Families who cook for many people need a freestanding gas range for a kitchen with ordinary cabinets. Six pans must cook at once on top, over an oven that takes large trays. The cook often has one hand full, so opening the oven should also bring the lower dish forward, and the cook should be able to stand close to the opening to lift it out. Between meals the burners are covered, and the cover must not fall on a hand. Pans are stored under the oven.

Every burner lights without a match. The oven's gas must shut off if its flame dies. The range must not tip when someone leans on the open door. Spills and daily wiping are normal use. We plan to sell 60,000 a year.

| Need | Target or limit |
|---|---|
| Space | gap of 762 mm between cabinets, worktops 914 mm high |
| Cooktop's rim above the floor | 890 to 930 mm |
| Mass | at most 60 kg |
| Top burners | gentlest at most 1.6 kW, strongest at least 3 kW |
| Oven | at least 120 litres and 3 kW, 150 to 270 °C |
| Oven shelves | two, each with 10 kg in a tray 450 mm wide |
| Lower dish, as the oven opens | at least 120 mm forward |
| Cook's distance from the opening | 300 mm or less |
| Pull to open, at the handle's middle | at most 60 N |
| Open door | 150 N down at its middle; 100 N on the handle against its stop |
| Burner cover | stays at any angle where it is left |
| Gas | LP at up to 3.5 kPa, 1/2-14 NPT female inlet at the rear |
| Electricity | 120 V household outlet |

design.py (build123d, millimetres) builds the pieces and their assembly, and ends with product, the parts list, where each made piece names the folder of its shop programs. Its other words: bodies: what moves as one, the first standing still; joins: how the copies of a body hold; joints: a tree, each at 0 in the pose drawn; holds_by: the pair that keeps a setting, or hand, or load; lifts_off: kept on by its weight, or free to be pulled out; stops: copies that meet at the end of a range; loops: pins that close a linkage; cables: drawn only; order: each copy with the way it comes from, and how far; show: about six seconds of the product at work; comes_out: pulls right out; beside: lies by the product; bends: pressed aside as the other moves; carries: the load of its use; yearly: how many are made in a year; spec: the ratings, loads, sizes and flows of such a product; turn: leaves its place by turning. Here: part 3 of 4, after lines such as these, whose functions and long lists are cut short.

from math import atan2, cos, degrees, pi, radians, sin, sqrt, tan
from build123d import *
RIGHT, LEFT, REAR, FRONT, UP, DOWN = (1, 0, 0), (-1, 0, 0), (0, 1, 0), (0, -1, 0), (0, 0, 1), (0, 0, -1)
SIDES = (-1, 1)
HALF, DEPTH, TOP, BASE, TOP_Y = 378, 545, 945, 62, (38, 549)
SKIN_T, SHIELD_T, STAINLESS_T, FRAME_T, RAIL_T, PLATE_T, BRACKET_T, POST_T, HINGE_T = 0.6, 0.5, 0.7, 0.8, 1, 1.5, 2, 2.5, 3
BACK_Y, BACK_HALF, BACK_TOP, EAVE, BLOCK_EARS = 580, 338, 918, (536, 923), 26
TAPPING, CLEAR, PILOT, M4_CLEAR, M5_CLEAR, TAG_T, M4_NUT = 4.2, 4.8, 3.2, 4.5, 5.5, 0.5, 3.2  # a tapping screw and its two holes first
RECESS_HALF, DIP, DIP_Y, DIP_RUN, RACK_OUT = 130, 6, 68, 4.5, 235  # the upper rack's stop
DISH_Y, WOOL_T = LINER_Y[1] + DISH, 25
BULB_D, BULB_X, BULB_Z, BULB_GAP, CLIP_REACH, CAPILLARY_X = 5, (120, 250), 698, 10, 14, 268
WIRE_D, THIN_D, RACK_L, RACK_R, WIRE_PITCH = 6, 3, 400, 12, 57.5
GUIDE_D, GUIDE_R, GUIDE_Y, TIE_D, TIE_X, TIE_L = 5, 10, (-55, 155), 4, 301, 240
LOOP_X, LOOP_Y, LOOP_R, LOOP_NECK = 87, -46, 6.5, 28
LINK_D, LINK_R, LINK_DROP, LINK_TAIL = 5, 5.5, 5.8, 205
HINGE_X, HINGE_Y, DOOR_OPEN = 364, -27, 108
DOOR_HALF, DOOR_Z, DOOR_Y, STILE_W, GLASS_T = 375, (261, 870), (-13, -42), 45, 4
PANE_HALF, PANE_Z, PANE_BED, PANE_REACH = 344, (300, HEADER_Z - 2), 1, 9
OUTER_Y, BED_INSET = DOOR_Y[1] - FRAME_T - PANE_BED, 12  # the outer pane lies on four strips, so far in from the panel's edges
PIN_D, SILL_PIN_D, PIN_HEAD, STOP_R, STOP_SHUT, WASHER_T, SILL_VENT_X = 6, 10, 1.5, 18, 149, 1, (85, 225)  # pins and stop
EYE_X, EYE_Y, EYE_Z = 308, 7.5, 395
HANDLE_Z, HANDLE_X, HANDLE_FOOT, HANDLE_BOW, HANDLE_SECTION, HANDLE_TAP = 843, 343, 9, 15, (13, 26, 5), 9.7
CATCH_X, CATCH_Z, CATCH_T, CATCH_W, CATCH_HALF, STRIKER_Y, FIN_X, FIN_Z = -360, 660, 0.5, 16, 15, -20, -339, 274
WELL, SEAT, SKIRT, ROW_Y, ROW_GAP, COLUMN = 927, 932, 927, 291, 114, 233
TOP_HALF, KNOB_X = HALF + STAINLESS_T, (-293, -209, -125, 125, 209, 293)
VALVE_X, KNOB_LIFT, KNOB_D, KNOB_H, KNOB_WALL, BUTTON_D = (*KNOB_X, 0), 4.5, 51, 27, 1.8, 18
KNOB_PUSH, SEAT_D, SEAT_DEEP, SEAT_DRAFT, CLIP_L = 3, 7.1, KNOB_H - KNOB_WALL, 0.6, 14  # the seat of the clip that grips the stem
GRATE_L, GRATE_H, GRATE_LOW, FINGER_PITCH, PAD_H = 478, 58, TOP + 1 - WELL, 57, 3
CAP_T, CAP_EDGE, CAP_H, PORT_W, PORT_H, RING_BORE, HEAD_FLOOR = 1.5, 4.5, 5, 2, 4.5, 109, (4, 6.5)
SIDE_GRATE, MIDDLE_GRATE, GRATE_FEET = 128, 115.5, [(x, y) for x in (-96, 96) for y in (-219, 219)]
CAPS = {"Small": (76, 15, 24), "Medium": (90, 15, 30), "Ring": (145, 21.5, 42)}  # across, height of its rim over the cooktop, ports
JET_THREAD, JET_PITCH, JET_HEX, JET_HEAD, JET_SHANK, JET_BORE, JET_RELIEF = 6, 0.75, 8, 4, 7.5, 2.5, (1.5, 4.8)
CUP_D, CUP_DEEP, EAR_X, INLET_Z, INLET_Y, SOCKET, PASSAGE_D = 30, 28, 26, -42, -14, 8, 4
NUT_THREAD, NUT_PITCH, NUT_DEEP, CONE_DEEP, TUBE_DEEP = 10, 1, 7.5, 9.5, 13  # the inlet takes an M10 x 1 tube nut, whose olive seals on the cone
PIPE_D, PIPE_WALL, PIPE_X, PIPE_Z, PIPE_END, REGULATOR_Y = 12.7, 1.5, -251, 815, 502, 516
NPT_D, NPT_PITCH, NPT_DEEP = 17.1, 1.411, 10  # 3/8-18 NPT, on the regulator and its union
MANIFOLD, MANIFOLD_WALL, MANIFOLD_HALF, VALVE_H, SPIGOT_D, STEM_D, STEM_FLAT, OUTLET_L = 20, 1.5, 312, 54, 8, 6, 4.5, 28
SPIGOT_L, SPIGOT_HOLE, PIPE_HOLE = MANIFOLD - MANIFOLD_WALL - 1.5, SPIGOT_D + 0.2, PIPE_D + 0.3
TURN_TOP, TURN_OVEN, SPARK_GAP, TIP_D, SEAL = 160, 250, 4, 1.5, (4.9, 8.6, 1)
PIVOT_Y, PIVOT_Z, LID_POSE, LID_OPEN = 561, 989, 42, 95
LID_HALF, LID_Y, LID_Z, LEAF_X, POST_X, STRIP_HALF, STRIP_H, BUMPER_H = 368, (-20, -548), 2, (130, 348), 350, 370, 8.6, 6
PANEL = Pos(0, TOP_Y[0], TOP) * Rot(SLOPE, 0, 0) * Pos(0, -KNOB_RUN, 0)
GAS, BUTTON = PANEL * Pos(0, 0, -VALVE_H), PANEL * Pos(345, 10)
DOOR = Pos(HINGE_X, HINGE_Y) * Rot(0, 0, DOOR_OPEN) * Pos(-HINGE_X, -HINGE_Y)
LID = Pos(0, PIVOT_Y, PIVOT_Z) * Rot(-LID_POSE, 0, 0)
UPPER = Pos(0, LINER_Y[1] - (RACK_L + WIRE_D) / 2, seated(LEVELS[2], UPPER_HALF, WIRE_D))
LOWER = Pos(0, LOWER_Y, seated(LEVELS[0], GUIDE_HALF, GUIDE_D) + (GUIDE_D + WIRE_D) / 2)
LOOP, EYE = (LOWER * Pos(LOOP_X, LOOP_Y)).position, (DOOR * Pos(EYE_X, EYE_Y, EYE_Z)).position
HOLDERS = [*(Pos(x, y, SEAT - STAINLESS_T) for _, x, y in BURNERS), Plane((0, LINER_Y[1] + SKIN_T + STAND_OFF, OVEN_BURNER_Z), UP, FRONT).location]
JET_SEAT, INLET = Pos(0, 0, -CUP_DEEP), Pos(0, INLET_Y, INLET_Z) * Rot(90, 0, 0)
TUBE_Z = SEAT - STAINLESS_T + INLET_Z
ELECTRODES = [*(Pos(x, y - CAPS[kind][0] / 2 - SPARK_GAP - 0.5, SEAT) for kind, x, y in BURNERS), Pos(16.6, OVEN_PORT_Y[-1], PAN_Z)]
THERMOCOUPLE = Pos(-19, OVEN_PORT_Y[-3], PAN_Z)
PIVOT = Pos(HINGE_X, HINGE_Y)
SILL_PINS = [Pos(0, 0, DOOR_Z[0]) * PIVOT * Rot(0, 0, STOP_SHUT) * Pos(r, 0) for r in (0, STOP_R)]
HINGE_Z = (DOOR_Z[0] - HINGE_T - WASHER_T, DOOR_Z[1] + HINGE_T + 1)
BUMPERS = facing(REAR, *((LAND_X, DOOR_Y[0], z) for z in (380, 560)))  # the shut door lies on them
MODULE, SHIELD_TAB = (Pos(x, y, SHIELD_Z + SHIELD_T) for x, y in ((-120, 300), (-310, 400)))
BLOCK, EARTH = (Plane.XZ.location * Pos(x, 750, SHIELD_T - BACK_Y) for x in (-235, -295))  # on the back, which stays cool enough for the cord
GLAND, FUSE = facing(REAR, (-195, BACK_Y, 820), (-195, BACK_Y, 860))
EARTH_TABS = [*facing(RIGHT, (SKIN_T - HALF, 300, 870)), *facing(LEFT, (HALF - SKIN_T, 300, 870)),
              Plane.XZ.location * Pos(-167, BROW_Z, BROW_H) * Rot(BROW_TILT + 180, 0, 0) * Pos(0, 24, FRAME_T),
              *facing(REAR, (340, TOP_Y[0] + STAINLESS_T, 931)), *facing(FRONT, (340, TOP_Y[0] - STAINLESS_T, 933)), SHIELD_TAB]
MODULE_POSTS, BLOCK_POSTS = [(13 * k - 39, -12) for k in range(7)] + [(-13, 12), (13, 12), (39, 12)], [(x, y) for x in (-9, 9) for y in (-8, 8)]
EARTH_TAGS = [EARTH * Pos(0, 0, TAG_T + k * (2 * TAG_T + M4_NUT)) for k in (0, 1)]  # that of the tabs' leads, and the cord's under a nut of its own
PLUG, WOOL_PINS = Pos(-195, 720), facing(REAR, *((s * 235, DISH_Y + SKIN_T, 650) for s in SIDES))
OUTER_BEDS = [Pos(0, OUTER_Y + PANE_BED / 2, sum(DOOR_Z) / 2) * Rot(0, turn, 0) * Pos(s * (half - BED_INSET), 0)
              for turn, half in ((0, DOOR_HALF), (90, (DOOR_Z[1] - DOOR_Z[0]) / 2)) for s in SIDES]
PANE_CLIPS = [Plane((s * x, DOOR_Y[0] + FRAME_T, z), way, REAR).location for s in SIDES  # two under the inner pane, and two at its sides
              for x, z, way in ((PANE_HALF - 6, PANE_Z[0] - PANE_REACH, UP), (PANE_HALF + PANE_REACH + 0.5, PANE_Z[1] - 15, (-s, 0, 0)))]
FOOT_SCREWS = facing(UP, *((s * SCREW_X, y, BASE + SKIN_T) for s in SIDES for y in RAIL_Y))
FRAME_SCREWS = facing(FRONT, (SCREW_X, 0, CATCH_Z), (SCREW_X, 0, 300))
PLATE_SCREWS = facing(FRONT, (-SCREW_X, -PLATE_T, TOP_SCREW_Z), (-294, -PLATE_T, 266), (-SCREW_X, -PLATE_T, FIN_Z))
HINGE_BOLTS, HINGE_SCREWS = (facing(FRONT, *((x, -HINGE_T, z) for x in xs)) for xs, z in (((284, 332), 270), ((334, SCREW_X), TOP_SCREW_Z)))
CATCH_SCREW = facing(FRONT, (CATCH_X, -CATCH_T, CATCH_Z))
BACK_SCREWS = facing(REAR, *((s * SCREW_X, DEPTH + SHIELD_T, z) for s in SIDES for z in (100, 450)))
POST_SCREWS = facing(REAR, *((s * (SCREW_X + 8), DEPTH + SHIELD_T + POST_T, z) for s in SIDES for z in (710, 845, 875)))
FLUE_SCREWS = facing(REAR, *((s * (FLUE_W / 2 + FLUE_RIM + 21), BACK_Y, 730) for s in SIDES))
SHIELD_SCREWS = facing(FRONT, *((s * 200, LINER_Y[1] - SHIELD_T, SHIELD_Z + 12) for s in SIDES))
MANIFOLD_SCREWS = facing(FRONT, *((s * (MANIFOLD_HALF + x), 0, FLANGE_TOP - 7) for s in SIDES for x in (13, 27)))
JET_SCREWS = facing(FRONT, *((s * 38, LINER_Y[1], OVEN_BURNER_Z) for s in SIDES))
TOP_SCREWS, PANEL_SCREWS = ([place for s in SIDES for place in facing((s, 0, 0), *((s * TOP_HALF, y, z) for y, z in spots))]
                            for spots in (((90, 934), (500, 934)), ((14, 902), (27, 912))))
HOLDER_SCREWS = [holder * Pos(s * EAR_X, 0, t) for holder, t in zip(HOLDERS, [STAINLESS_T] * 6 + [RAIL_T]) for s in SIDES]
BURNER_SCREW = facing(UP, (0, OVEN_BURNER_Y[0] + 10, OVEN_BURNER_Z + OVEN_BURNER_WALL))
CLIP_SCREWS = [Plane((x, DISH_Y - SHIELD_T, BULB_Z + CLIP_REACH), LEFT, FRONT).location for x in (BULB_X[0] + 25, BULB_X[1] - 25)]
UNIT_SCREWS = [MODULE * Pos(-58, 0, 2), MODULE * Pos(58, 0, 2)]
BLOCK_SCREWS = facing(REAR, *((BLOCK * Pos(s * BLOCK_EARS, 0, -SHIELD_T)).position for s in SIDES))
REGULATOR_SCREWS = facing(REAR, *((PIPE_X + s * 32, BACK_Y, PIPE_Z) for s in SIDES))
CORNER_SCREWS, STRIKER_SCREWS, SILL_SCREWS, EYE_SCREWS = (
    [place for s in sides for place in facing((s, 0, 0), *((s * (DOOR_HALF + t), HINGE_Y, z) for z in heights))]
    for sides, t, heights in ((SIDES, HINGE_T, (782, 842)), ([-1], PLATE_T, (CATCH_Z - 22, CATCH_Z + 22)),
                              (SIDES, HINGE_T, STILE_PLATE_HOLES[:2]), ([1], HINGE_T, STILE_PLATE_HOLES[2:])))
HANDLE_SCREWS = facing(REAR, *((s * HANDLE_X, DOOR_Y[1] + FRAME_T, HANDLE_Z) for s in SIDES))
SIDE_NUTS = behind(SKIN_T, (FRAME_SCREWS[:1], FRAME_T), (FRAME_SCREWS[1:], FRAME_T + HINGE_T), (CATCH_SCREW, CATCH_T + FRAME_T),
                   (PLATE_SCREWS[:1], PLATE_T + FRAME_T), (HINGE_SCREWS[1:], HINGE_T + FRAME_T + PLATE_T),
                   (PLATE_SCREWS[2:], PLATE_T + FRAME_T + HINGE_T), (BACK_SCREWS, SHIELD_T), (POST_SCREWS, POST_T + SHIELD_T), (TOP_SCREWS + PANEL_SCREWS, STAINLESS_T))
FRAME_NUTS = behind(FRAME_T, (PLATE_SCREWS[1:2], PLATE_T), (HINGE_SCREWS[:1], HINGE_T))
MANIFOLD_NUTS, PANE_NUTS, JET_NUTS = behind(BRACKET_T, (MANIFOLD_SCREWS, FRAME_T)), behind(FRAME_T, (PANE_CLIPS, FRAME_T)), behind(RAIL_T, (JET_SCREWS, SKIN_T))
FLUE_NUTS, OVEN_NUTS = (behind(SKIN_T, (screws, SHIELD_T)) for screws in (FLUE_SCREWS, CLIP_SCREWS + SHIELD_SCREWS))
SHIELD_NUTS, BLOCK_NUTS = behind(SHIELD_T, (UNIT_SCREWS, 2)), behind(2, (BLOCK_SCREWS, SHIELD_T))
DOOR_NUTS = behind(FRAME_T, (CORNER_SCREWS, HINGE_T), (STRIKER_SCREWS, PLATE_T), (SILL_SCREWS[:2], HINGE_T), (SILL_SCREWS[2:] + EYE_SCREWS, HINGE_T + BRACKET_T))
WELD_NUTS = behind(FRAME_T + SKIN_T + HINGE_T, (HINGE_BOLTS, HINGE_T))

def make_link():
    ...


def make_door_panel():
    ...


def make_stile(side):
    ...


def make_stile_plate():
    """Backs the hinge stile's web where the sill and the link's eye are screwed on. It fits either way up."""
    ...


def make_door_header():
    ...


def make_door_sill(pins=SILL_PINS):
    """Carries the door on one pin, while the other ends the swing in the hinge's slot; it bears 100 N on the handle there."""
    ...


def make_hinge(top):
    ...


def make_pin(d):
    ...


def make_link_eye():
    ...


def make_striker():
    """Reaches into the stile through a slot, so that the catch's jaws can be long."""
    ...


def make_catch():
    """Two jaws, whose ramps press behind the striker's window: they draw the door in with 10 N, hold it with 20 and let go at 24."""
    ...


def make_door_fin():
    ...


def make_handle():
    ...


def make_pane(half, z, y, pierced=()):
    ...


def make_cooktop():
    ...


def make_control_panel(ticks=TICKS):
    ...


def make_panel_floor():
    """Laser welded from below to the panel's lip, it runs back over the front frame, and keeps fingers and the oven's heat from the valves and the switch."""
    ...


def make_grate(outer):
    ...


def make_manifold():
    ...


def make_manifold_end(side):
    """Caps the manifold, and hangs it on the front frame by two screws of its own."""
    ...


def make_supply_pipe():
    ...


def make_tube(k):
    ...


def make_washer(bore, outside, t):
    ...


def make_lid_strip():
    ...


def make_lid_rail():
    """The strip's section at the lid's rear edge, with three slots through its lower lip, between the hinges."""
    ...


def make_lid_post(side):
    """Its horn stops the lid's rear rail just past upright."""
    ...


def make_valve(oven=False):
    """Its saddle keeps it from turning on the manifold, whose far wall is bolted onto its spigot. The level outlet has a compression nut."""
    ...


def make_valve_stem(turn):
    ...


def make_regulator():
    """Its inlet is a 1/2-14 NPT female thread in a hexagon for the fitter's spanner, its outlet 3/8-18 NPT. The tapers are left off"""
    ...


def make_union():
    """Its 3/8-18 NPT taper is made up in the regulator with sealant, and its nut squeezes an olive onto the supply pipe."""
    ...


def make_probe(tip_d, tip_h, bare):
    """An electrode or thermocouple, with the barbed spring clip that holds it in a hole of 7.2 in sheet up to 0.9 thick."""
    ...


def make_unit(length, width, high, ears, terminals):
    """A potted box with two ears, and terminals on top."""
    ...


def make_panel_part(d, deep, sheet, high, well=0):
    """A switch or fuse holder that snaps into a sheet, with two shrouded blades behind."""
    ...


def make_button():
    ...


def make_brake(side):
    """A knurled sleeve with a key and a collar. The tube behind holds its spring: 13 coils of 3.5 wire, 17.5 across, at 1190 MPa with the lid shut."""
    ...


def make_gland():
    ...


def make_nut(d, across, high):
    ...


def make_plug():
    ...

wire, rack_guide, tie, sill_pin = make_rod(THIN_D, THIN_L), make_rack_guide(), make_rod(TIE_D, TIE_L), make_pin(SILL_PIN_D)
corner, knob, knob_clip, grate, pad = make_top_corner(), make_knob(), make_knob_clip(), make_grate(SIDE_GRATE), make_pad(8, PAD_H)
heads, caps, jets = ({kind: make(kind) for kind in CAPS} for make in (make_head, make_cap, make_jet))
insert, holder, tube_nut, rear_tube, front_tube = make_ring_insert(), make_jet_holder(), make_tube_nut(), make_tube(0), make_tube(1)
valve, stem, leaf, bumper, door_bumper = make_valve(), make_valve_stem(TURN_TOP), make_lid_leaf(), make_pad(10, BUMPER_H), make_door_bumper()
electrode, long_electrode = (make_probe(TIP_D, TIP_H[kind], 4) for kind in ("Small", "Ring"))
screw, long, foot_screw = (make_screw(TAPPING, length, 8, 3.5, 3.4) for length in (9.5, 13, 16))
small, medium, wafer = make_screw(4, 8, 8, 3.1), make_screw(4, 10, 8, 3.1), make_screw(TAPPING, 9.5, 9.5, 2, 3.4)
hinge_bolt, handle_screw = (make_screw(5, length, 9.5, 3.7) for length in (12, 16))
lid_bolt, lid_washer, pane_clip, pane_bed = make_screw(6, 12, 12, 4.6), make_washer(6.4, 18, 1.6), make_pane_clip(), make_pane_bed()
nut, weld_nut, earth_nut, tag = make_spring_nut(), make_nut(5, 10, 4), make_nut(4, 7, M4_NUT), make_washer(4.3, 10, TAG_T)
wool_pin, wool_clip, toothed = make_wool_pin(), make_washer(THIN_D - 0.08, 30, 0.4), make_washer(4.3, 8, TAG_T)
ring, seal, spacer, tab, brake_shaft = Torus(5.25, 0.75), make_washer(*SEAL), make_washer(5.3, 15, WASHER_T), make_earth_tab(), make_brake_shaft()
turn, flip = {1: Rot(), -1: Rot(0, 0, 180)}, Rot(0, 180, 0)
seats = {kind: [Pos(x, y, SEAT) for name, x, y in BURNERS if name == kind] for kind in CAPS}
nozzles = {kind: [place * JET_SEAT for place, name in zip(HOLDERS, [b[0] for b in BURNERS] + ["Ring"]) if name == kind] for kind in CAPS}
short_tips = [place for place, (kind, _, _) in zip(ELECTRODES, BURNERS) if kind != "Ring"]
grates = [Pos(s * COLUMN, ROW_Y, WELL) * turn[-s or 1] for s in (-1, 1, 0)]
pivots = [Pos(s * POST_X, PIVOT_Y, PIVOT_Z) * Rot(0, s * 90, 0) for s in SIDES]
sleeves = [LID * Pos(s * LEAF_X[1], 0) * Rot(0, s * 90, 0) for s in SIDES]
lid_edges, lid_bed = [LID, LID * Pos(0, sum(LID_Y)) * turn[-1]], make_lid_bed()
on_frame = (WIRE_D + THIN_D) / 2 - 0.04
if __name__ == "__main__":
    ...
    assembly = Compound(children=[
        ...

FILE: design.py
        *[LOWER * Pos((k - 4) * WIRE_PITCH, 0, on_frame) * wire for k in range(9)],  # Rack wire
        *[LOWER * Pos(0, y, -(WIRE_D + GUIDE_D) / 2) * turn[s] * rack_guide for s in SIDES for y in GUIDE_Y],  # Rack guide
        *[LOWER * Pos(s * TIE_X, sum(GUIDE_Y) / 2, (TIE_D - WIRE_D) / 2) * tie for s in SIDES],  # Guide tie

        Pos(LOOP) * make_link(),  # Link-1
        DOOR * make_door_panel(),  # Door panel-1
        DOOR * make_stile(1),  # Hinge stile-1
        DOOR * make_stile(-1),  # Catch stile-1
        DOOR * make_stile_plate(),  # Stile plate-1
        DOOR * make_door_header(),  # Door header-1
        DOOR * make_door_fin(),  # Door fin-1
        *[DOOR * Pos(0, HINGE_Y) * turn[s] * Pos(0, -HINGE_Y) * corner for s in SIDES],  # Top corner
        DOOR * make_door_sill(),  # Door sill-1
        *[DOOR * place * sill_pin for place in SILL_PINS],  # Sill pin
        *[DOOR * place * door_bumper for place in BUMPERS],  # Door bumper
        DOOR * make_link_eye(),  # Link eye-1
        DOOR * make_striker(),  # Striker-1
        DOOR * make_pane(DOOR_HALF + 2, (DOOR_Z[0] - 1, DOOR_Z[1] + 1), OUTER_Y, HANDLE_SCREWS),  # Outer pane-1
        DOOR * make_pane(PANE_HALF, PANE_Z, DOOR_Y[0] + PANE_BED + GLASS_T),  # Inner pane-1
        *[DOOR * Pos(s * (PANE_HALF - 7), DOOR_Y[0] + PANE_BED / 2, sum(PANE_Z) / 2) * pane_bed for s in SIDES],  # Pane bed
        *[DOOR * place * pane_bed for place in OUTER_BEDS],  # Pane bed

        *[DOOR * place * Pos(0, 0, -FRAME_T) * pane_clip for place in PANE_CLIPS],  # Pane clip
        DOOR * Pos(0, 0, HANDLE_Z) * make_handle(),  # Handle-1
        *[DOOR * place * Pos(0, 0, -2 * FRAME_T - PANE_BED - z) * spacer for z in (GLASS_T + WASHER_T, 0) for place in HANDLE_SCREWS],  # Handle washer
        Location() * make_hinge(True),  # Upper hinge-1
        Location() * make_hinge(False),  # Lower hinge-1
        Pos(0, 0, HINGE_Z[1] + HINGE_T) * PIVOT * make_pin(PIN_D),  # Hinge pin-1
        Pos(0, 0, HINGE_Z[0]) * PIVOT * make_washer(10.2, 18, WASHER_T),  # Thrust washer-1
        Pos(CATCH_X, 0, CATCH_Z) * make_catch(),  # Catch-1
        Location() * make_cooktop(),  # Cooktop-1
        Location() * make_control_panel(),  # Control panel-1
        Location() * make_panel_floor(),  # Panel floor-1
        *[PANEL * Pos(x, 0, KNOB_LIFT) * knob for x in VALVE_X],  # Knob
        *[PANEL * Pos(x, 0, KNOB_LIFT) * knob_clip for x in VALVE_X],  # Knob clip
        *[place * grate for place in grates[:2]],  # Side grate
        grates[2] * make_grate(MIDDLE_GRATE),  # Middle grate-1
        *[place * Pos(x, y, PAD_H) * pad for place in grates for x, y in GRATE_FEET],  # Grate pad
        *[place * heads["Small"] for place in seats["Small"]],  # Small head
        *[place * heads["Medium"] for place in seats["Medium"]],  # Medium head
        *[place * heads["Ring"] for place in seats["Ring"]],  # Ring head
        *[place * insert for place in seats["Ring"]],  # Ring insert
        *[place * Pos(0, 0, CAPS["Small"][1] + CAP_H) * caps["Small"] for place in seats["Small"]],  # Small cap
        *[place * Pos(0, 0, CAPS["Medium"][1] + CAP_H) * caps["Medium"] for place in seats["Medium"]],  # Medium cap
        *[place * Pos(0, 0, CAPS["Ring"][1] + CAP_H) * caps["Ring"] for place in seats["Ring"]],  # Ring cap
        *[place * holder for place in HOLDERS],  # Jet holder
        *[place * INLET * tube_nut for place in HOLDERS],  # Tube nut
        *[place * jets["Small"] for place in nozzles["Small"]],  # Small jet
        *[place * jets["Medium"] for place in nozzles["Medium"]],  # Medium jet
        *[place * jets["Ring"] for place in nozzles["Ring"]],  # Large jet
        GAS * Pos(0, 0, -MANIFOLD / 2) * make_manifold(),  # Manifold-1
        Location() * make_manifold_end(1),  # Manifold end-1
        Location() * make_manifold_end(-1),  # Left manifold end-1
        Location() * make_supply_pipe(),  # Supply pipe-1
        Pos(PIPE_X, 0, PIPE_Z) * make_regulator(),  # Regulator-1
        Pos(PIPE_X, REGULATOR_Y, PIPE_Z) * Rot(90, 0, 0) * make_union(),  # Union-1
        *[GAS * Pos(x, 0) * valve for x in KNOB_X],  # Valve
        *[GAS * Pos(x, 0) * stem for x in KNOB_X],  # Valve stem
        GAS * make_valve(True),  # Thermostat-1
        GAS * make_valve_stem(TURN_OVEN),  # Thermostat stem-1
        *[GAS * Pos(x, 0, 0.575) * ring for x in VALVE_X],  # Valve seal
        *[GAS * Pos(x, 0, -MANIFOLD - SEAL[2]) * seal for x in VALVE_X],  # Screw seal
        *[GAS * Pos(x, 0, -MANIFOLD - SEAL[2]) * flip * medium for x in VALVE_X],  # Valve screw
        *[Pos(0, 0, TUBE_Z) * place * rear_tube for place in (Rot(), flip)],  # Rear tube
        *[Pos(0, 0, TUBE_Z) * place * front_tube for place in (Rot(), flip)],  # Front tube
        Pos(0, 0, TUBE_Z) * make_tube(2),  # Front middle tube-1
        Pos(0, 0, TUBE_Z) * make_tube(3),  # Rear middle tube-1
        Pos(0, 0, TUBE_Z) * make_tube(6),  # Oven tube-1
        *[place * electrode for place in short_tips],  # Electrode
        *[place * long_electrode for place in ELECTRODES if place not in short_tips],  # Long electrode
        THERMOCOUPLE * make_probe(4, 26, 16),  # Thermocouple-1
        MODULE * make_unit(100, 44, 30, 58, MODULE_POSTS),  # Spark module-1
        BLOCK * make_unit(36, 28, 14, BLOCK_EARS, BLOCK_POSTS),  # Terminal block-1
        FUSE * make_panel_part(12.8, 30, SHIELD_T, 6),  # Fuse holder-1
        EARTH * Pos(0, 0, -SHIELD_T) * flip * medium,  # Earth bolt-1
        *[place * Pos(0, 0, -TAG_T) * toothed for place in EARTH_TAGS],  # Toothed washer
        *[place * tag for place in EARTH_TAGS],  # Earth terminal
        *[place * Pos(0, 0, TAG_T) * earth_nut for place in EARTH_TAGS],  # Earth nut
        *[place * tab for place in EARTH_TABS],  # Earth tab
        BUTTON * make_panel_part(BUTTON_D, 20, STAINLESS_T, 1, 8),  # Ignition switch-1
        BUTTON * make_button(),  # Ignition button-1
        GLAND * make_gland(),  # Cord gland-1
        GLAND * Pos(0, 0, -SHIELD_T - 5) * make_nut(16, 20, 5),  # Gland nut-1
        PLUG * make_plug(),  # Plug-1
        Location() * make_lid_post(-1),  # Left post-1
        Location() * make_lid_post(1),  # Right post-1
        *[LID * Pos(s * sum(LEAF_X) / 2, 0) * leaf for s in SIDES],  # Lid leaf
        LID * Pos(0, 0, LID_Z) * Rot(-90, 0, 0) * make_pane(LID_HALF, LID_Y[::-1], 0),  # Lid glass-1
        *[place * lid_bed for place in lid_edges],  # Lid bed
        lid_edges[0] * make_lid_strip(),  # Lid strip-1
        lid_edges[1] * make_lid_rail(),  # Lid rail-1
        *[LID * Pos(s * (COLUMN + 85), ROW_Y - 3 * FINGER_PITCH - PIVOT_Y, LID_Z) * bumper for s in SIDES],  # Lid bumper
        sleeves[0] * make_brake(-1),  # Left lid brake-1
        sleeves[1] * make_brake(1),  # Lid brake-1
        pivots[0] * brake_shaft,  # Left brake shaft-1
        pivots[1] * brake_shaft,  # Brake shaft-1
        *[place * Pos(0, 0, POST_T) * lid_washer for place in pivots],  # Lid washer
        *[place * Pos(0, 0, POST_T + 1.6) * lid_bolt for place in pivots],  # Lid bolt
        *[place * foot_screw for place in FOOT_SCREWS],  # Foot screw
        *[place * long for place in FRAME_SCREWS + CATCH_SCREW + PLATE_SCREWS + HINGE_SCREWS[1:]],  # Frame screw
        HINGE_SCREWS[0] * screw,  # Hinge screw-1
        *[place * hinge_bolt for place in HINGE_BOLTS],  # Hinge bolt
        *[place * screw for place in BACK_SCREWS + FLUE_SCREWS + POST_SCREWS + BLOCK_SCREWS],  # Back screw
        *[place * small for place in REGULATOR_SCREWS],  # Regulator screw
        *[place * screw for place in SHIELD_SCREWS + UNIT_SCREWS],  # Shield screw
        *[place * wafer for place in TOP_SCREWS + PANEL_SCREWS],  # Top screw
        *[place * screw for place in CLIP_SCREWS + BURNER_SCREW + JET_SCREWS],  # Oven screw
        *[place * screw for place in MANIFOLD_SCREWS],  # Manifold screw
        *[place * small for place in HOLDER_SCREWS],  # Holder screw
        *[DOOR * place * screw for place in CORNER_SCREWS + STRIKER_SCREWS + PANE_CLIPS],  # Door screw
        *[DOOR * place * long for place in SILL_SCREWS + EYE_SCREWS],  # Sill screw
        *[DOOR * place * handle_screw for place in HANDLE_SCREWS],  # Handle screw
        *[place * nut for place in SIDE_NUTS],  # Side nut
        *[place * nut for place in FRAME_NUTS],  # Frame nut
        *[place * nut for place in MANIFOLD_NUTS],  # Manifold nut
        *[place * nut for place in FLUE_NUTS],  # Flue nut
        *[place * nut for place in OVEN_NUTS + JET_NUTS],  # Oven nut
        *[place * nut for place in SHIELD_NUTS],  # Shield nut
        *[place * nut for place in BLOCK_NUTS],  # Block nut
        *[DOOR * place * nut for place in DOOR_NUTS + PANE_NUTS],  # Door nut
        *[place * flip * weld_nut for place in WELD_NUTS],  # Weld nut
    ])


def made(material, finish, *names, **more):
    return {name: {"folder": name.lower().replace(" ", "_").replace("-", "_"), "material": material, "finish": finish, **more} for name in names}


def bought(what, *names, **more):
    return {name: {"bought": what, **more} for name in names}


def n(name, first=1, last=None):
    """Copies of a piece, from first to last."""
    return [f"{name}-{k}" for k in range(first, (last or first) + 1)]


def one(*names):
    return [f"{name}-1" for name in names]


def joined(how, firsts, seconds):
    """Each of the first to its one of the second, which are shared out evenly."""
    return [[first, seconds[k * len(seconds) // len(firsts)], how] for k, first in enumerate(firsts)]


def put(copies, way=UP, travel=40):
    return {"put": copies, "from": list(way), "travel": travel}


def aside(name, steps, *way, path=None):
    """A group that is built first, and then put in."""
    return {"group": name, "steps": steps}, {"put": [f"@{name}"], "path": path} if path else put([f"@{name}"], *way)


def thread(d, pitch, start, end, male=False):
    return {"male": male, "d": d, "pitch": pitch, "from": start, "to": end}


def lead(d, finish, *points):
    return {"d": d, "finish": finish, "through": [["frame", list(point), list(way)] for point, way in points]}


def down_the_back(x, end=()):
    return [((x, 490, 815), REAR), ((x, 556, 760), DOWN)] + ([((x, 556, 270), DOWN), ((x, 500, 214), FRONT), (spot(end, z=-22), UP)] if end else [])


def up_the_back(x):
    """Between the back and the wool, then forward, well clear of the liner's hot edge."""
    return [((x, 552, 785), UP), ((x, 490, 850), FRONT)]


def spark_lead(post, electrode):
    x, y, z = spot(electrode, z=-20)
    way = 1 if x >= 0 else -1
    return lead(2.5, "white rubber", (post, UP), (((post[0] + x - 38 * way) / 2, (post[1] + y) / 2, 858), (x - post[0], y - post[1], 0)),
                ((x - 38 * way, y, z - 20), UP), ((x - 1.4 * way, y, z), (way, 0, 0)))


def earth_lead(tab):
    (u, v, _), (x, y, z) = BOND[-1][0], spot(tab, 0, 3.6, 6)
    way = Vector(x - u, y - v).normalized()
    return lead(2.2, "green rubber", *BOND, (((u + 2 * x) / 3, (v + 2 * y) / 3, 858), way), (Vector(x, y, z - 34) - way * 18, way + UP), ((x, y, z), UP))


def spot(place, x=0, y=0, z=0):
    return tuple((place * Pos(x, y, z)).position)


def toward(place, way):
    return tuple(Vector(spot(place, *way)) - place.position)


ENAMEL, SILVER, GREY, PRIMER = "#2b2b2d paint", "#c6c6c6 paint", "#4f4f51 paint", "#68686a paint"
STEM, INSIDE, OUTSIDE, HINGE_EDGE, FREE_EDGE = toward(PANEL, UP), *(toward(DOOR, way) for way in (REAR, FRONT, RIGHT, LEFT))
UNDER, TAIL, OVEN_WAY = toward(PANEL, DOWN), Pos(LOOP) * Rot(0, 0, LINK_TAIL), [[0, -28.5, 0], [0, 0, 90], [0, -560, 0]]
ARM = EYE - LOOP
ARM_SHUT = Vector(EYE_X - LOOP_X, -sqrt(ARM.X ** 2 + ARM.Y ** 2 - (EYE_X - LOOP_X) ** 2))
RACK_TRAVEL, LINK_SWING = EYE_Y - ARM_SHUT.Y - LOOP.Y, DOOR_OPEN + degrees(atan2(ARM_SHUT.Y, ARM_SHUT.X) - atan2(ARM.Y, ARM.X))
VALVES, STEMS = n("Valve", 1, 6) + one("Thermostat"), n("Valve stem", 1, 6) + one("Thermostat stem")
TUBES = ["Rear tube-1", "Front tube-1", "Front middle tube-1", "Rear middle tube-1", "Front tube-2", "Rear tube-2", "Oven tube-1"]
HEADS, LIDS = ([f"{kind} {what}-{k}" for kind in CAPS for k in (1, 2)] for what in ("head", "cap"))
GRATES, KNOBS = n("Side grate", 1, 2) + one("Middle grate"), [f"knob {k}" for k in range(1, 7)] + ["oven knob"]
GLASS, BRASS, INOX = dict(material="glass", finish="clear"), dict(material="brass CW617N", finish="brass"), dict(material="stainless steel 304", finish="stainless steel")

LIVE_IN, NEUTRAL_IN, LIVE_OUT, NEUTRAL_OUT = (spot(BLOCK, *BLOCK_POSTS[k], 20) for k in (1, 3, 0, 2))
*SPARKS, MODULE_LIVE, MODULE_NEUTRAL, MODULE_EARTH = (spot(MODULE, x, y, 36) for x, y in MODULE_POSTS)
CORES, BOND, MAGNET = (spot(GLAND, z=-20), FRONT), [(spot(EARTH_TAGS[0], -5, 0, TAG_T / 2), (-1, -1, 0)), *up_the_back(-315)], spot(GAS, 45, 0, 26)
VALVE = "push-and-turn gas plug valve, bolt-through, 1/4 compression outlet, 6.5 kPa, 160 degrees"
THERMOSTAT = "push-and-turn gas oven thermostat 125 to 300 C with flame-failure valve"
BRAKE = "counterbalance torque hinge 20 x 110, keyed, {}-hand, spring 5 N m at 110 degrees, friction 2 N m"
M4, M6 = [thread(4, 0.7, (0, 0, -SPIGOT_L), (0, 0, 8 - SPIGOT_L))], [thread(6, 1, (0, 0, POST_T - 0.3), (0, 0, -12))]
BLACKENED, BRAKES = dict(material="steel C45", finish="blackened steel"), one("Left lid brake", "Lid brake")
TAPPING_PITCH = -1.89
ON_STUD, LIT = ("Toothed washer", "Earth terminal", "Earth nut"), {"knob 2": 90, "knob 5": 90, "oven knob": 180}

product = {
    "name": "Six-burner gas range",
    "yearly": 60000,
    "pieces": {
        **made("steel DC01", GREY, "Left side", "Right side", "Front frame", "Hinge shim", "Hinge backer", "Cover plate", "Keeper", "Hinge stile", "Catch stile", "Stile plate",
               "Door fin", "Link eye", "Pane clip", "Small cap", "Medium cap", "Ring cap"),
        **made("steel DC01", ENAMEL, "Liner side", "Liner roof", "Liner pan", "Liner back", "Flue", "Flue cover", "Oven floor", "Flame spreader", "Burner bracket",
               "Door panel", "Door header"),
        **made("steel DC01", SILVER, "Drawer front", "Drawer pan"),
        **made("steel DC01", PRIMER, "Top corner", "Striker"),
        **made("steel DC01", "zinc steel", "Upper hinge", "Manifold end", "Left manifold end"),
        # these six are of the cold-forming strip S355MC, which bears their tight bends
        **made("structural steel S355", PRIMER, "Door sill", "Lower hinge"),
        **made("structural steel S355", "zinc steel", "Hinge brace", "Anti-tip bracket"),
        **made("structural steel S355", ENAMEL, "Left post", "Right post"),
        **made("galvanised steel DX51D", "zinc steel", "Back", "Base rail", "Drawer guide", "Heat shield"),
        **made("galvanised steel DX51D", "zinc steel", "Burner shield", "Jet bracket"),
        **made("stainless steel 304", "stainless steel", "Cooktop", "Control panel", "Panel floor", "Oven burner"),
        **made("stainless spring steel 301", "blackened steel", "Catch", "Bulb clip", flexible=True),
        **made("structural steel S355", "chrome", "Upper rack frame", "Lower rack frame", "Cross wire", "Loop wire", "Rack wire", "Rack guide", "Guide tie", "Link"),
        **made("mild steel S235", "zinc steel", "Manifold", "Supply pipe"),
        **made("cold-heading steel C10C", "zinc steel", "Hinge pin", "Sill pin"),
        **made("cast iron", "#3a3a3c paint", "Side grate", "Middle grate"),
        **made("aluminium A380", "aluminium", "Small head", "Medium head", "Ring insert"),
        **made("aluminium A380", "aluminium", "Jet holder", threads=[thread(JET_THREAD, JET_PITCH, (0, 0, -CUP_DEEP), (0, 0, -CUP_DEEP - JET_SHANK - 2)),
                                                                    thread(NUT_THREAD, NUT_PITCH, spot(INLET), spot(INLET, z=-NUT_DEEP - 0.5))]),
        **made("aluminium A380", ENAMEL, "Ring head"),
        **made("aluminium 3003-H14", "aluminium", "Rear tube", "Front tube", "Front middle tube", "Rear middle tube", "Oven tube"),
        **made("aluminium 6063-T6", "aluminium", "Handle", "Lid strip"),
        **made("aluminium 6063-T6", ENAMEL, "Lid leaf", "Lid rail"),
        **made("brass C360", "brass", "Small jet", "Medium jet", "Large jet", threads=[thread(JET_THREAD, JET_PITCH, (0, 0, -JET_SHANK), (0, 0, -JET_RELIEF[0]), True)]),
        **made("PA6-GF30", SILVER, "Knob"),
        **made("PA6", SILVER, "Drawer pull"),
        **made("PP-GF30", "#77777a plastic", "Foot"),
        **bought("toughened oven door glass 754 x 611 x 4, two holes", "Outer pane", **GLASS),
        **bought("toughened low-e oven door glass 688 x 464 x 4", "Inner pane", **GLASS),
        **bought("toughened glass 736 x 528 x 4", "Lid glass", **GLASS),
        **bought("glass wool blanket 25 mm, 1640 x 490", "Wool wrap", material="glass wool", finish="#e8e2c8 paint", grams=610),
        **bought("glass wool blanket 25 mm, 676 x 530, die cut", "Wool pad", material="glass wool", finish="#e8e2c8 paint", grams=240),
        **bought("insulation pin 3 x 30 with a weld base", "Wool pin", material="mild steel S235", finish=ENAMEL),
        **bought("push-on speed clip 30 for a 3 mm pin", "Wool clip", material="spring steel", finish="zinc steel"),
        **bought("hollow silicone oven seal 10 x 7.5, 40 Shore A, with barbed studs, 300 C", "Gasket", material="silicone", finish="#3c3c3c rubber"),
        **bought("silicone glazing strip 10 x 1, 300 C", "Pane bed", material="silicone", finish="black rubber"),
        **bought("clear silicone U-channel 6 x 12 x 1 for 4 mm glass, 250 C", "Lid bed", material="silicone", finish="clear"),
        **bought("silicone pad 8 x 3, 250 C", "Grate pad", material="silicone", finish="black rubber"),
        **bought("clear silicone bumper 10 x 6", "Lid bumper", material="silicone", finish="clear"),
        **bought("clear push-in silicone bumper 8 x 12, 250 C", "Door bumper", material="silicone", finish="clear"),
        **bought(VALVE, "Valve", threads=M4, grams=55, **BRASS),
        **bought(VALVE, "Valve stem", grams=20, **BRASS),
        **bought(THERMOSTAT, "Thermostat", threads=M4, grams=130, **BRASS),
        **bought(THERMOSTAT, "Thermostat stem", grams=20, **BRASS),
        **bought("capillary bulb 5 x 130 of the oven thermostat", "Thermostat bulb", **INOX),
        **bought("barbed spring clip for a 6 mm D stem", "Knob clip", material="spring steel", finish="blackened steel"),
        **bought("appliance gas regulator 2.5 kPa, inlet 1/2-14 NPT, outlet 3/8-18 NPT", "Regulator", material="aluminium A380", finish="aluminium", grams=190,
                 threads=[thread(NPT_D, NPT_PITCH, (0, REGULATOR_Y, 0), (0, REGULATOR_Y + NPT_DEEP + 4, 0)),
                          thread(21.3, 1.814, (0, BACK_Y + 11.5, 0), (0, BACK_Y - 4.5, 0)),
                          *(thread(4, 0.7, (x, BACK_Y - SHIELD_T, 0), (x, BACK_Y - SHIELD_T - 8, 0)) for x in (-32, 32))]),
        **bought("compression male connector, 1/2 tube to 3/8-18 NPT, with nut and olive", "Union", **BRASS,
                 threads=[thread(NPT_D, NPT_PITCH, (0, 0, -NPT_DEEP), (0, 0, 4), True)]),
        **bought("tube nut M10x1 with shear-off olive, for 1/4 gas tube", "Tube nut", **BRASS, threads=[thread(NUT_THREAD, NUT_PITCH, (0, 0, -NUT_DEEP), (0, 0, 2), True)]),
        **bought("ceramic spark electrode 16 kV with spring clip, 12 high", "Electrode", material="ceramic", finish="white plastic", grams=4),
        **bought("ceramic spark electrode 16 kV with spring clip, 18.5 high", "Long electrode", material="ceramic", finish="white plastic", grams=5),
        **bought("flame thermocouple 30 mV with spring clip", "Thermocouple", grams=8, **INOX),
        **bought("spark module 120 V 2 W, 16 kV, 7 outlets, T150, with thermal fuse", "Spark module", material="PBT-GF30 V0", finish="black plastic", grams=140),
        **bought("terminal block, 2 poles, 250 V 10 A, T150", "Terminal block", material="PA6-GF30 V0", finish="white plastic", grams=18),
        **bought("snap-in fuse holder with a fuse 5 x 20, T 0.5 A 250 V", "Fuse holder", material="PBT-GF30 V0", finish="black plastic", grams=8),
        **bought("toothed lock washer DIN 6797 A 4.3", "Toothed washer", material="spring steel", finish="zinc steel"),
        **bought("ring terminal M4", "Earth terminal", material="brass C260", finish="brass"),
        **bought("weld tab 6.3 x 0.8 for a flag receptacle", "Earth tab", **INOX),
        **bought("snap-in push switch 18 mm, 250 V 3 A, T125, spring return", "Ignition switch", "Ignition button", material="PC V0", finish="#a5a5a5 plastic", grams=4),
        **bought("mains plug NEMA 5-15P 125 V", "Plug", material="PVC", finish="black plastic", grams=30),
        **bought("GLAND M16", "Cord gland"),
        **bought("gland lock nut M16x1.5", "Gland nut", material="PA6", finish="black plastic", threads=[thread(16, 1.5, (0, 0, 0), (0, 0, 5))]),
        **bought("ORING 9x1.5", "Valve seal", material="rubber FKM"),
        **bought("bonded seal M4, 4.9 x 8.6 x 1, steel with an FKM lip", "Screw seal", material="mild steel S235", finish="zinc steel"),
        **bought("nylon washer 5.3 x 15 x 1", "Handle washer", material="PA6", finish="black plastic"),
        **bought("bronze thrust washer 10 x 18 x 1", "Thrust washer", material="phosphor bronze", finish="phosphor bronze"),
        **bought(BRAKE.format("right"), "Lid brake", grams=130, **BLACKENED),
        **bought(BRAKE.format("left"), "Left lid brake", grams=130, **BLACKENED),
        **bought(BRAKE.format("right"), "Brake shaft", threads=M6, **BLACKENED),
        **bought(BRAKE.format("left"), "Left brake shaft", threads=M6, **BLACKENED),
        **bought("large washer ISO 7093 6.4 x 18 x 1.6", "Lid washer", **BLACKENED),
        # the M5 and M6 screws and the valve screws have a locking patch
        **bought("ISO7045 M6x12", "Lid bolt", finish="blackened steel"),
        **bought("ISO7045 M5x12", "Hinge bolt", finish="blackened steel"),
        **bought("ISO7045 M5x16", "Handle screw"),
        **bought("ISO7045 M4x8", "Regulator screw"),
        **bought("ISO7045 M4x8", "Holder screw", **INOX),
        **bought("ISO7045 M4x10", "Valve screw", "Earth bolt"),
        **bought("ISO4032 M4", "Earth nut"),
        **bought("hexagon weld nut DIN 929 M5", "Weld nut", material="mild steel S235", finish="zinc steel", threads=[thread(5, 0.8, (0, 0, 0), (0, 0, 4))]),
        **bought("TAPPING 4.2x9.5", "Back screw", "Shield screw", "Manifold screw"),
        **bought("TAPPING 4.2x9.5", "Oven screw", **INOX),
        **bought("TAPPING 4.2x9.5", "Hinge screw", "Door screw", finish="blackened steel"),
        **bought("TAPPING 4.2x13", "Frame screw", "Sill screw", finish="blackened steel"),
        **bought("TAPPING 4.2x16", "Foot screw"),
        **bought("wafer-head tapping screw 4.2 x 9.5", "Top screw", threads=[thread(TAPPING, TAPPING_PITCH, (0, 0, 0), (0, 0, -9.5), True)], **INOX),
        **bought("flat spring nut for a 4.2 tapping screw, self-retaining", "Side nut", "Frame nut", "Manifold nut", "Flue nut", "Oven nut", "Shield nut", "Block nut", "Door nut",
                 material="spring steel", finish="blackened steel", threads=[thread(TAPPING, TAPPING_PITCH, (0, 0, 0), (0, 0, -2))]),
    },
    "bodies": {
        "frame": one("Front frame"),
        "door": one("Door panel", "Hinge stile", "Catch stile", "Stile plate", "Door header", "Door fin", "Door sill", "Link eye", "Striker", "Outer pane", "Inner pane", "Handle")
        + [copy for name in ("Top corner", "Sill pin", "Door bumper", "Handle screw") for copy in n(name, 1, 2)]
        + n("Handle washer", 1, 4) + n("Pane bed", 1, 6) + n("Pane clip", 1, 4) + n("Door screw", 1, 10) + n("Sill screw", 1, 6) + n("Door nut", 1, 16),
        "link": one("Link"),
        "lower rack": one("Lower rack frame", "Loop wire") + n("Rack wire", 11, 19) + n("Rack guide", 1, 4) + n("Guide tie", 1, 2),
        "upper rack": one("Upper rack frame", "Cross wire") + n("Rack wire", 1, 10),
        "drawer": one("Drawer front", "Drawer pan", "Drawer pull"),
        "lid": one("Lid glass", "Lid strip", "Lid rail") + n("Lid bed", 1, 2) + n("Lid leaf", 1, 2) + n("Lid bumper", 1, 2) + BRAKES,
        "button": one("Ignition button"),
        **{knob: [f"Knob-{k + 1}", f"Knob clip-{k + 1}", STEMS[k]] for k, knob in enumerate(KNOBS)},
    },
    "joins": [
        # spot welds in lapped sheet
        *([guide, rail, "weld"] for guide in n("Drawer guide", 1, 2) for rail in n("Base rail", 1, 2) + one("Burner shield")),
        *([wall, end, "weld"] for wall in n("Liner side", 1, 2) + one("Liner roof", "Liner pan") for end in one("Front frame", "Liner back")),
        *([wall, lap, "weld"] for wall in n("Liner side", 1, 2) for lap in one("Liner roof", "Liner pan")),
        *joined("weld", one("Flue", "Burner bracket", "Hinge shim", "Flame spreader", "Drawer pan"), one("Liner back", "Liner pan", "Front frame", "Oven floor", "Drawer front")),
        *([stile, skin, "weld"] for stile in one("Hinge stile", "Catch stile") for skin in one("Door panel", "Door header")),
        *joined("weld", one("Door fin", "Stile plate", "Flue cover", "Panel floor", "Hinge backer"), one("Catch stile", "Hinge stile", "Flue", "Control panel", "Right side")),
        *joined("weld", n("Earth tab", 1, 6), one("Left side", "Right side", "Front frame", "Cooktop", "Control panel", "Heat shield")),
        # resistance welds at the wires' crossings, and under pins and nuts
        *joined("weld", n("Rack wire", 1, 10) + one("Cross wire"), one("Upper rack frame")),
        *joined("weld", n("Rack wire", 1, 10), one("Cross wire")),
        *joined("weld", n("Rack wire", 11, 19) + one("Loop wire") + n("Rack guide", 1, 4), one("Lower rack frame")),
        *joined("weld", n("Rack wire", 11, 19), one("Loop wire")),
        *joined("weld", n("Rack guide", 1, 4), n("Guide tie", 1, 2)),
        *joined("weld", n("Sill pin", 1, 2) + n("Weld nut", 1, 2) + n("Wool pin", 1, 2), one("Door sill", "Hinge brace", "Liner back")),
        ["Hinge pin-1", "Upper hinge-1", "weld"],
        # the manifold is welded gas-tight; a nut squeezes an olive onto each end of the tubes, and onto the supply pipe
        *joined("weld", one("Manifold end", "Left manifold end", "Supply pipe"), one("Manifold")),
        *joined("crimp", TUBES + one("Supply pipe"), n("Tube nut", 1, 7) + one("Union")),
        *joined("crimp", TUBES, VALVES),
        *joined("press", n("Knob clip", 1, 7), n("Knob", 1, 7)),
        *joined("press", BRAKES, n("Lid leaf", 1, 2)),
        *joined("snap", n("Electrode", 1, 4) + n("Long electrode", 1, 2), one("Cooktop")),
        *joined("snap", ["Long electrode-3", "Thermocouple-1"], one("Liner pan")),
        *joined("snap", n("Door bumper", 1, 2), one("Catch stile")),
        *joined("snap", one("Gasket", "Ignition switch", "Fuse holder", "Drawer pull"), one("Front frame", "Control panel", "Back", "Drawer front")),
        *joined("clamp", n("Knob clip", 1, 7) + n("Wool clip", 1, 2), STEMS + n("Wool pin", 1, 2)),
        *joined("clamp", n("Bulb clip", 1, 2), one("Thermostat bulb")),
        # heat-resistant silicone bonds each bed to its glass and its metal, and holds the pads
        *joined("glue", n("Pane bed", 1, 2) + n("Lid bed", 1, 2), one("Catch stile", "Hinge stile", "Lid strip", "Lid rail")),
        *joined("glue", n("Pane bed", 1, 2), one("Inner pane")),
        *([bed, face, "glue"] for bed in n("Pane bed", 3, 6) for face in one("Door panel", "Outer pane")),
        *joined("glue", n("Lid bed", 1, 2) + n("Lid bumper", 1, 2), one("Lid glass")),
        *joined("glue", n("Lid leaf", 1, 2), one("Lid rail")),
        *joined("glue", n("Grate pad", 1, 12), GRATES),
        # lifted off for cleaning
        *joined("rests", n("Grate pad", 1, 12) + HEADS, one("Cooktop")),
        *joined("rests", LIDS, HEADS),
        *joined("rests", n("Ring insert", 1, 2), HEADS[4:]),
        ["Oven floor-1", "Liner pan-1", "rests"],
        # draped over the oven, under the heat shield
        ["Wool wrap-1", "Liner roof-1", "rests"],
    ],
    "joints": [
        {"name": "door", "type": "hinge", "on": "frame", "moves": "door", "at": [HINGE_X, HINGE_Y, HINGE_Z[0]], "axis": UP, "range": [-DOOR_OPEN, 0],
         "holds_by": ["Catch-1", "Striker-1"]},  # the catch holds it shut; open, it stays where it is left
        {"name": "link", "type": "hinge", "on": "door", "moves": "link", "at": tuple(EYE), "axis": UP, "range": [0, LINK_SWING]},
        # once the link is lifted out of the door's eye, this rack comes right out too
        {"name": "lower rack", "type": "slide", "on": "frame", "moves": "lower rack", "at": tuple(LOWER.position), "axis": REAR, "range": [0, RACK_TRAVEL]},
        {"name": "upper rack", "type": "slide", "on": "frame", "moves": "upper rack", "at": tuple(UPPER.position), "axis": FRONT, "range": [0, RACK_OUT], "lifts_off": True},
        {"name": "drawer", "type": "slide", "on": "frame", "moves": "drawer", "at": [0, 0, BASE], "axis": FRONT, "range": [0, 450], "comes_out": True},
        {"name": "lid", "type": "hinge", "on": "frame", "moves": "lid", "at": [0, PIVOT_Y, PIVOT_Z], "axis": LEFT, "range": [-LID_POSE, LID_OPEN - LID_POSE],
         "holds_by": ["Lid brake-1", "Brake shaft-1"]},
        {"name": "button", "type": "slide", "on": "frame", "moves": "button", "at": spot(BUTTON), "axis": UNDER, "range": [0, 2.5]},
        # each valve's own spring returns its stem, which must be pushed in to leave off
        *({"name": knob, "type": "turn-slide", "on": "frame", "moves": knob, "at": spot(GAS, x), "axis": STEM,
           "range": {"slide": [-KNOB_PUSH, 0], "turn": [0, TURN_TOP if x else TURN_OVEN]}, "holds_by": [valve, stem]}
          for knob, x, valve, stem in zip(KNOBS, VALVE_X, VALVES, STEMS)),
    ],
    "loops": [{"between": ["link", "lower rack"], "at": tuple(LOOP), "axis": UP}],
    "stops": [
        {"joint": "door", "at": 0, "between": ["Sill pin-2", "Lower hinge-1"]},
        {"joint": "door", "at": -DOOR_OPEN, "between": ["Door bumper-2", "Front frame-1"]},
        {"joint": "lid", "at": LID_OPEN - LID_POSE, "between": ["Lid rail-1", "Right post-1"]},
        {"joint": "lid", "at": -LID_POSE, "between": ["Lid bumper-2", "Side grate-2"]},
        {"joint": "upper rack", "at": 0, "between": ["Upper rack frame-1", "Liner back-1"]},
        {"joint": "upper rack", "at": RACK_OUT, "between": ["Upper rack frame-1", "Liner side-2"]},
        {"joint": "drawer", "at": 0, "between": ["Drawer front-1", "Front frame-1"]},
    ],
    "bends": [["Catch-1", "Striker-1"], ["Gasket-1", "Inner pane-1"]],
    "cables": [  # the cord's cores bear 105 C, and the other leads, which are sheathed in silicone, 180
        lead(7.9, "black rubber", (spot(PLUG, 0, -18, 11), FRONT), (spot(GLAND, 0, 0, 70)[:2] + (120,), UP), (spot(GLAND, 0, 0, 70)[:2] + (770,), UP), (spot(GLAND, z=25), FRONT), CORES),
        lead(2.2, "black plastic", CORES, (spot(FUSE, -4, 0, -62), UP), (spot(FUSE, -4, 0, -38), REAR)),
        lead(2.2, "black rubber", (spot(FUSE, 4, 0, -38), FRONT), (spot(BLOCK, 28, 70, 34), DOWN), (spot(BLOCK, 2, 25, 31), (-1, 0, -1)), (LIVE_IN, REAR)),
        lead(2.2, "white plastic", CORES, (spot(BLOCK, 28, 40, 30), (-1, 0, -2)), (NEUTRAL_IN, REAR)),
        lead(2.2, "green plastic", CORES, (spot(BLOCK, 0, 34, 18), LEFT), (spot(EARTH_TAGS[1], 0, 5, TAG_T / 2), DOWN)),
        lead(2.2, "green rubber", *BOND, (spot(MODULE, 39, 60, 70), FRONT), (MODULE_EARTH, DOWN)),
        lead(2.2, "green rubber", *BOND, (spot(SHIELD_TAB, 0, 3.6, 6), DOWN)),
        *map(earth_lead, EARTH_TABS[:-1]),
        lead(2.2, "black rubber", (LIVE_OUT, FRONT), *up_the_back(-215), ((100, 400, 858), RIGHT), ((312, 100, 866), FRONT), ((326, 36, 888), FRONT), (spot(BUTTON, -4, 0, -28), STEM)),
        lead(2.2, "red rubber", (spot(BUTTON, 4, 0, -28), UNDER), ((338, 100, 850), REAR), ((100, 380, 858), LEFT), (MODULE_LIVE, DOWN)),
        lead(2.2, "white rubber", (NEUTRAL_OUT, FRONT), *up_the_back(-180), (MODULE_NEUTRAL, DOWN)),
        *(spark_lead(SPARKS[k], electrode) for k, electrode in zip((0, 1, 3, 4, 5, 6), ELECTRODES)),
        lead(2.5, "white rubber", (SPARKS[2], UP), ((0, 380, 835), RIGHT), *down_the_back(205, ELECTRODES[-1])),
        # the thermocouple's lead, and the thermostat's capillary
        lead(2.5, "copper", (MAGNET, RIGHT), ((62, 45, 896), REAR), ((125, 110, 815), REAR), *down_the_back(215, THERMOCOUPLE)),
        lead(1, "stainless steel", (spot(GAS, 45, 0, 14), RIGHT), ((75, 45, 888), REAR), ((200, 130, 812), REAR), *down_the_back(CAPILLARY_X),
             ((CAPILLARY_X, DISH_Y + WOOL_T, BULB_Z), FRONT), ((CAPILLARY_X, DISH_Y, BULB_Z), FRONT), ((BULB_X[1], DISH_Y - BULB_GAP - BULB_D / 2, BULB_Z), LEFT)),
    ],
    "beside": one("Anti-tip bracket"),  # it comes loose with the range, and is fixed to the floor only
    "carries": [{"on": n("Rack wire", 3, 8), "newtons": 100}, {"on": n("Rack wire", 13, 17), "newtons": 100},
                {"on": one("Side grate"), "newtons": 200}, {"on": one("Middle grate"), "newtons": 200}],
    "spec": {
        "grams": 62000, "mates": [["Regulator-1", "1/2 NPT"]], "volts": 120, "watts": 2,
        "hot": {"Oven burner-1": 400, "Burner shield-1": 140, **{cap: 350 for cap in LIDS}},
        "work": [{"drive": "door", "by": "hand", "out": "lower rack", "travel": 145, "newtons": 35}],
        "loads": [{"on": "Door header-1", "newtons": 150, "way": DOWN, "at": spot(DOOR, 0, HINGE_Y, DOOR_Z[1] - 2)},
                  {"joint": "door", "newtons": 100}, {"joint": "lid", "newtons": 50}],
        "flows": [{"of": "gas", "bar": 0.025, "in": [PIPE_X, BACK_Y - 15, PIPE_Z], "out": spot(HOLDERS[k], z=INLET_Z + 5),
                   "open": {f"{KNOBS[k]}.turn": 90}, "shut": {f"{KNOBS[k]}.turn": 0}, "bore": 0.6} for k in (0, 6)],
    },

    "order": [
        put(n("Base rail", 1, 2)), put(n("Drawer guide", 1, 2)), put(one("Burner shield")), put(n("Foot", 1, 4), DOWN),
        *aside("left side", [put(one("Left side")), put(n("Earth tab", 1), RIGHT)]),
        *aside("right side", [put(one("Right side")), put(one("Hinge backer"), REAR), put(n("Earth tab", 2), LEFT)]), put(n("Foot screw", 1, 4)),
        *aside("brace", [put(one("Hinge brace")), put(n("Weld nut", 1, 2), REAR)], path=[[0, 5, 0], [0, 0, 700]]),
        put(n("Side nut", 1, 12), RIGHT), put(n("Side nut", 13, 24), LEFT),
        *aside("oven", [
            put(one("Front frame")), put(one("Hinge shim", "Liner pan", "Liner roof"), REAR),
            *({"put": [wall], "path": [[0, 4, 0], [40 * s, 0, 0]]} for s, wall in zip(SIDES, n("Liner side", 1, 2))),
            put(one("Burner bracket")), put(one("Liner back"), REAR), put(["Flue-1", "Earth tab-3"] + n("Wool pin", 1, 2), REAR), put(one("Flue cover"), REAR),
            put(n("Frame nut", 1, 2) + n("Oven nut", 1, 4), REAR), put(n("Flue nut", 1, 2), UP, 60),
            put(["Long electrode-3", "Thermocouple-1"]), {"put": one("Oven burner"), "path": OVEN_WAY}, {"put": n("Oven screw", 3), "path": OVEN_WAY[1:]},
            put(one("Wool wrap"), UP, 520), {"put": one("Wool pad"), "path": [[0, 32, 0], [0, 0, -80], [0, 60, 0]]},
            put(n("Wool clip", 1, 2), REAR)], path=[[0, 0, 62], [0, -600, 0]]),
        put(one("Catch"), FRONT), put(n("Frame screw", 1, 3), FRONT),
        *aside("shield", [
            put(one("Heat shield")), put(n("Earth tab", 6)), put(n("Shield nut", 1, 2), DOWN), put(one("Spark module")), put(n("Shield screw", 3, 4))], UP, 200),
        put(n("Shield screw", 1, 2), FRONT),
        *aside("gas train", [
            put(one("Manifold")), put(one("Left manifold end"), LEFT), put(one("Manifold end"), RIGHT), put(one("Supply pipe"), UNDER),
            *aside("regulator", [put(one("Regulator")), put(one("Union"), FRONT)], REAR),
            put(n("Valve seal", 1, 7), STEM), put(VALVES + STEMS, STEM), put(n("Screw seal", 1, 7), UNDER), put(n("Valve screw", 1, 7), UNDER),
            put(TUBES[:6] + n("Manifold nut", 1, 4), REAR), put(n("Tube nut", 1, 6), REAR), put(n("Jet holder", 1, 6), REAR),
            put(n("Small jet", 1, 2) + n("Medium jet", 1, 2) + n("Large jet", 1, 2))], UP, 700), put(n("Manifold screw", 1, 4), FRONT),
        *aside("oven jet", [  # made up and leak tested on the bench
            put(one("Oven tube")), put(n("Tube nut", 7), LEFT), put(n("Jet holder", 7), LEFT), put(n("Large jet", 3), FRONT), put(one("Jet bracket"), FRONT),
            put(n("Holder screw", 13, 14), FRONT), put(n("Oven nut", 5, 6), REAR)], path=[[0, 40, 0], [0, 0, -20], [140, 0, 0], [0, 600, 0]]),
        {"put": n("Oven screw", 4, 5), "path": OVEN_WAY},
        # the bulb is fed through the liner's back on its capillary, and then laid across
        put(n("Bulb clip", 1, 2), FRONT, 560), put(n("Oven screw", 1, 2), FRONT, 560), {"put": one("Thermostat bulb"), "path": [[0, 0, 12], [0, -560, 0]]},
        *aside("upper hinge", [put(one("Upper hinge")), put(one("Hinge pin"))], FRONT),
        put(n("Cover plate", 1, 2) + one("Keeper"), FRONT), put(n("Frame screw", 4, 7) + one("Hinge screw"), FRONT),
        *aside("cooktop", [put(one("Cooktop")), put(n("Earth tab", 4), DOWN), put(n("Electrode", 1, 4) + n("Long electrode", 1, 2))], UP, 60), put(n("Holder screw", 1, 12)),
        *aside("panel", [put(one("Control panel")), put(n("Earth tab", 5), DOWN), put(one("Panel floor"), REAR, 100), put(one("Ignition switch", "Ignition button"), STEM)], STEM, 100),
        put(n("Top screw", 1, 2) + n("Top screw", 5, 6), LEFT), put(n("Top screw", 3, 4) + n("Top screw", 7, 8), RIGHT),
        *(step for k, knob in enumerate(KNOBS, 1) for step in aside(knob, [put(n("Knob", k)), put(n("Knob clip", k), UNDER)], STEM)),
        *aside("back", [  # its leads are pushed on before it is closed
            put(one("Back")), put(one("Cord gland", "Fuse holder", "Earth bolt"), REAR), put(one("Gland nut", "Terminal block"), FRONT),
            put(n("Block nut", 1, 2), FRONT), put(n("Back screw", 13, 14), REAR), *(put(n(name, k), FRONT) for k in (1, 2) for name in ON_STUD)], REAR, 60), put(one("Plug")),
        put(n("Back screw", 1, 6) + n("Regulator screw", 1, 2), REAR),
        put(HEADS), put(n("Ring insert", 1, 2)), put(LIDS),
        *(step for k, grate in enumerate(GRATES) for step in aside(f"grate {k + 1}", [put([grate]), put(n("Grate pad", 4 * k + 1, 4 * k + 4), DOWN)], UP, 70)),
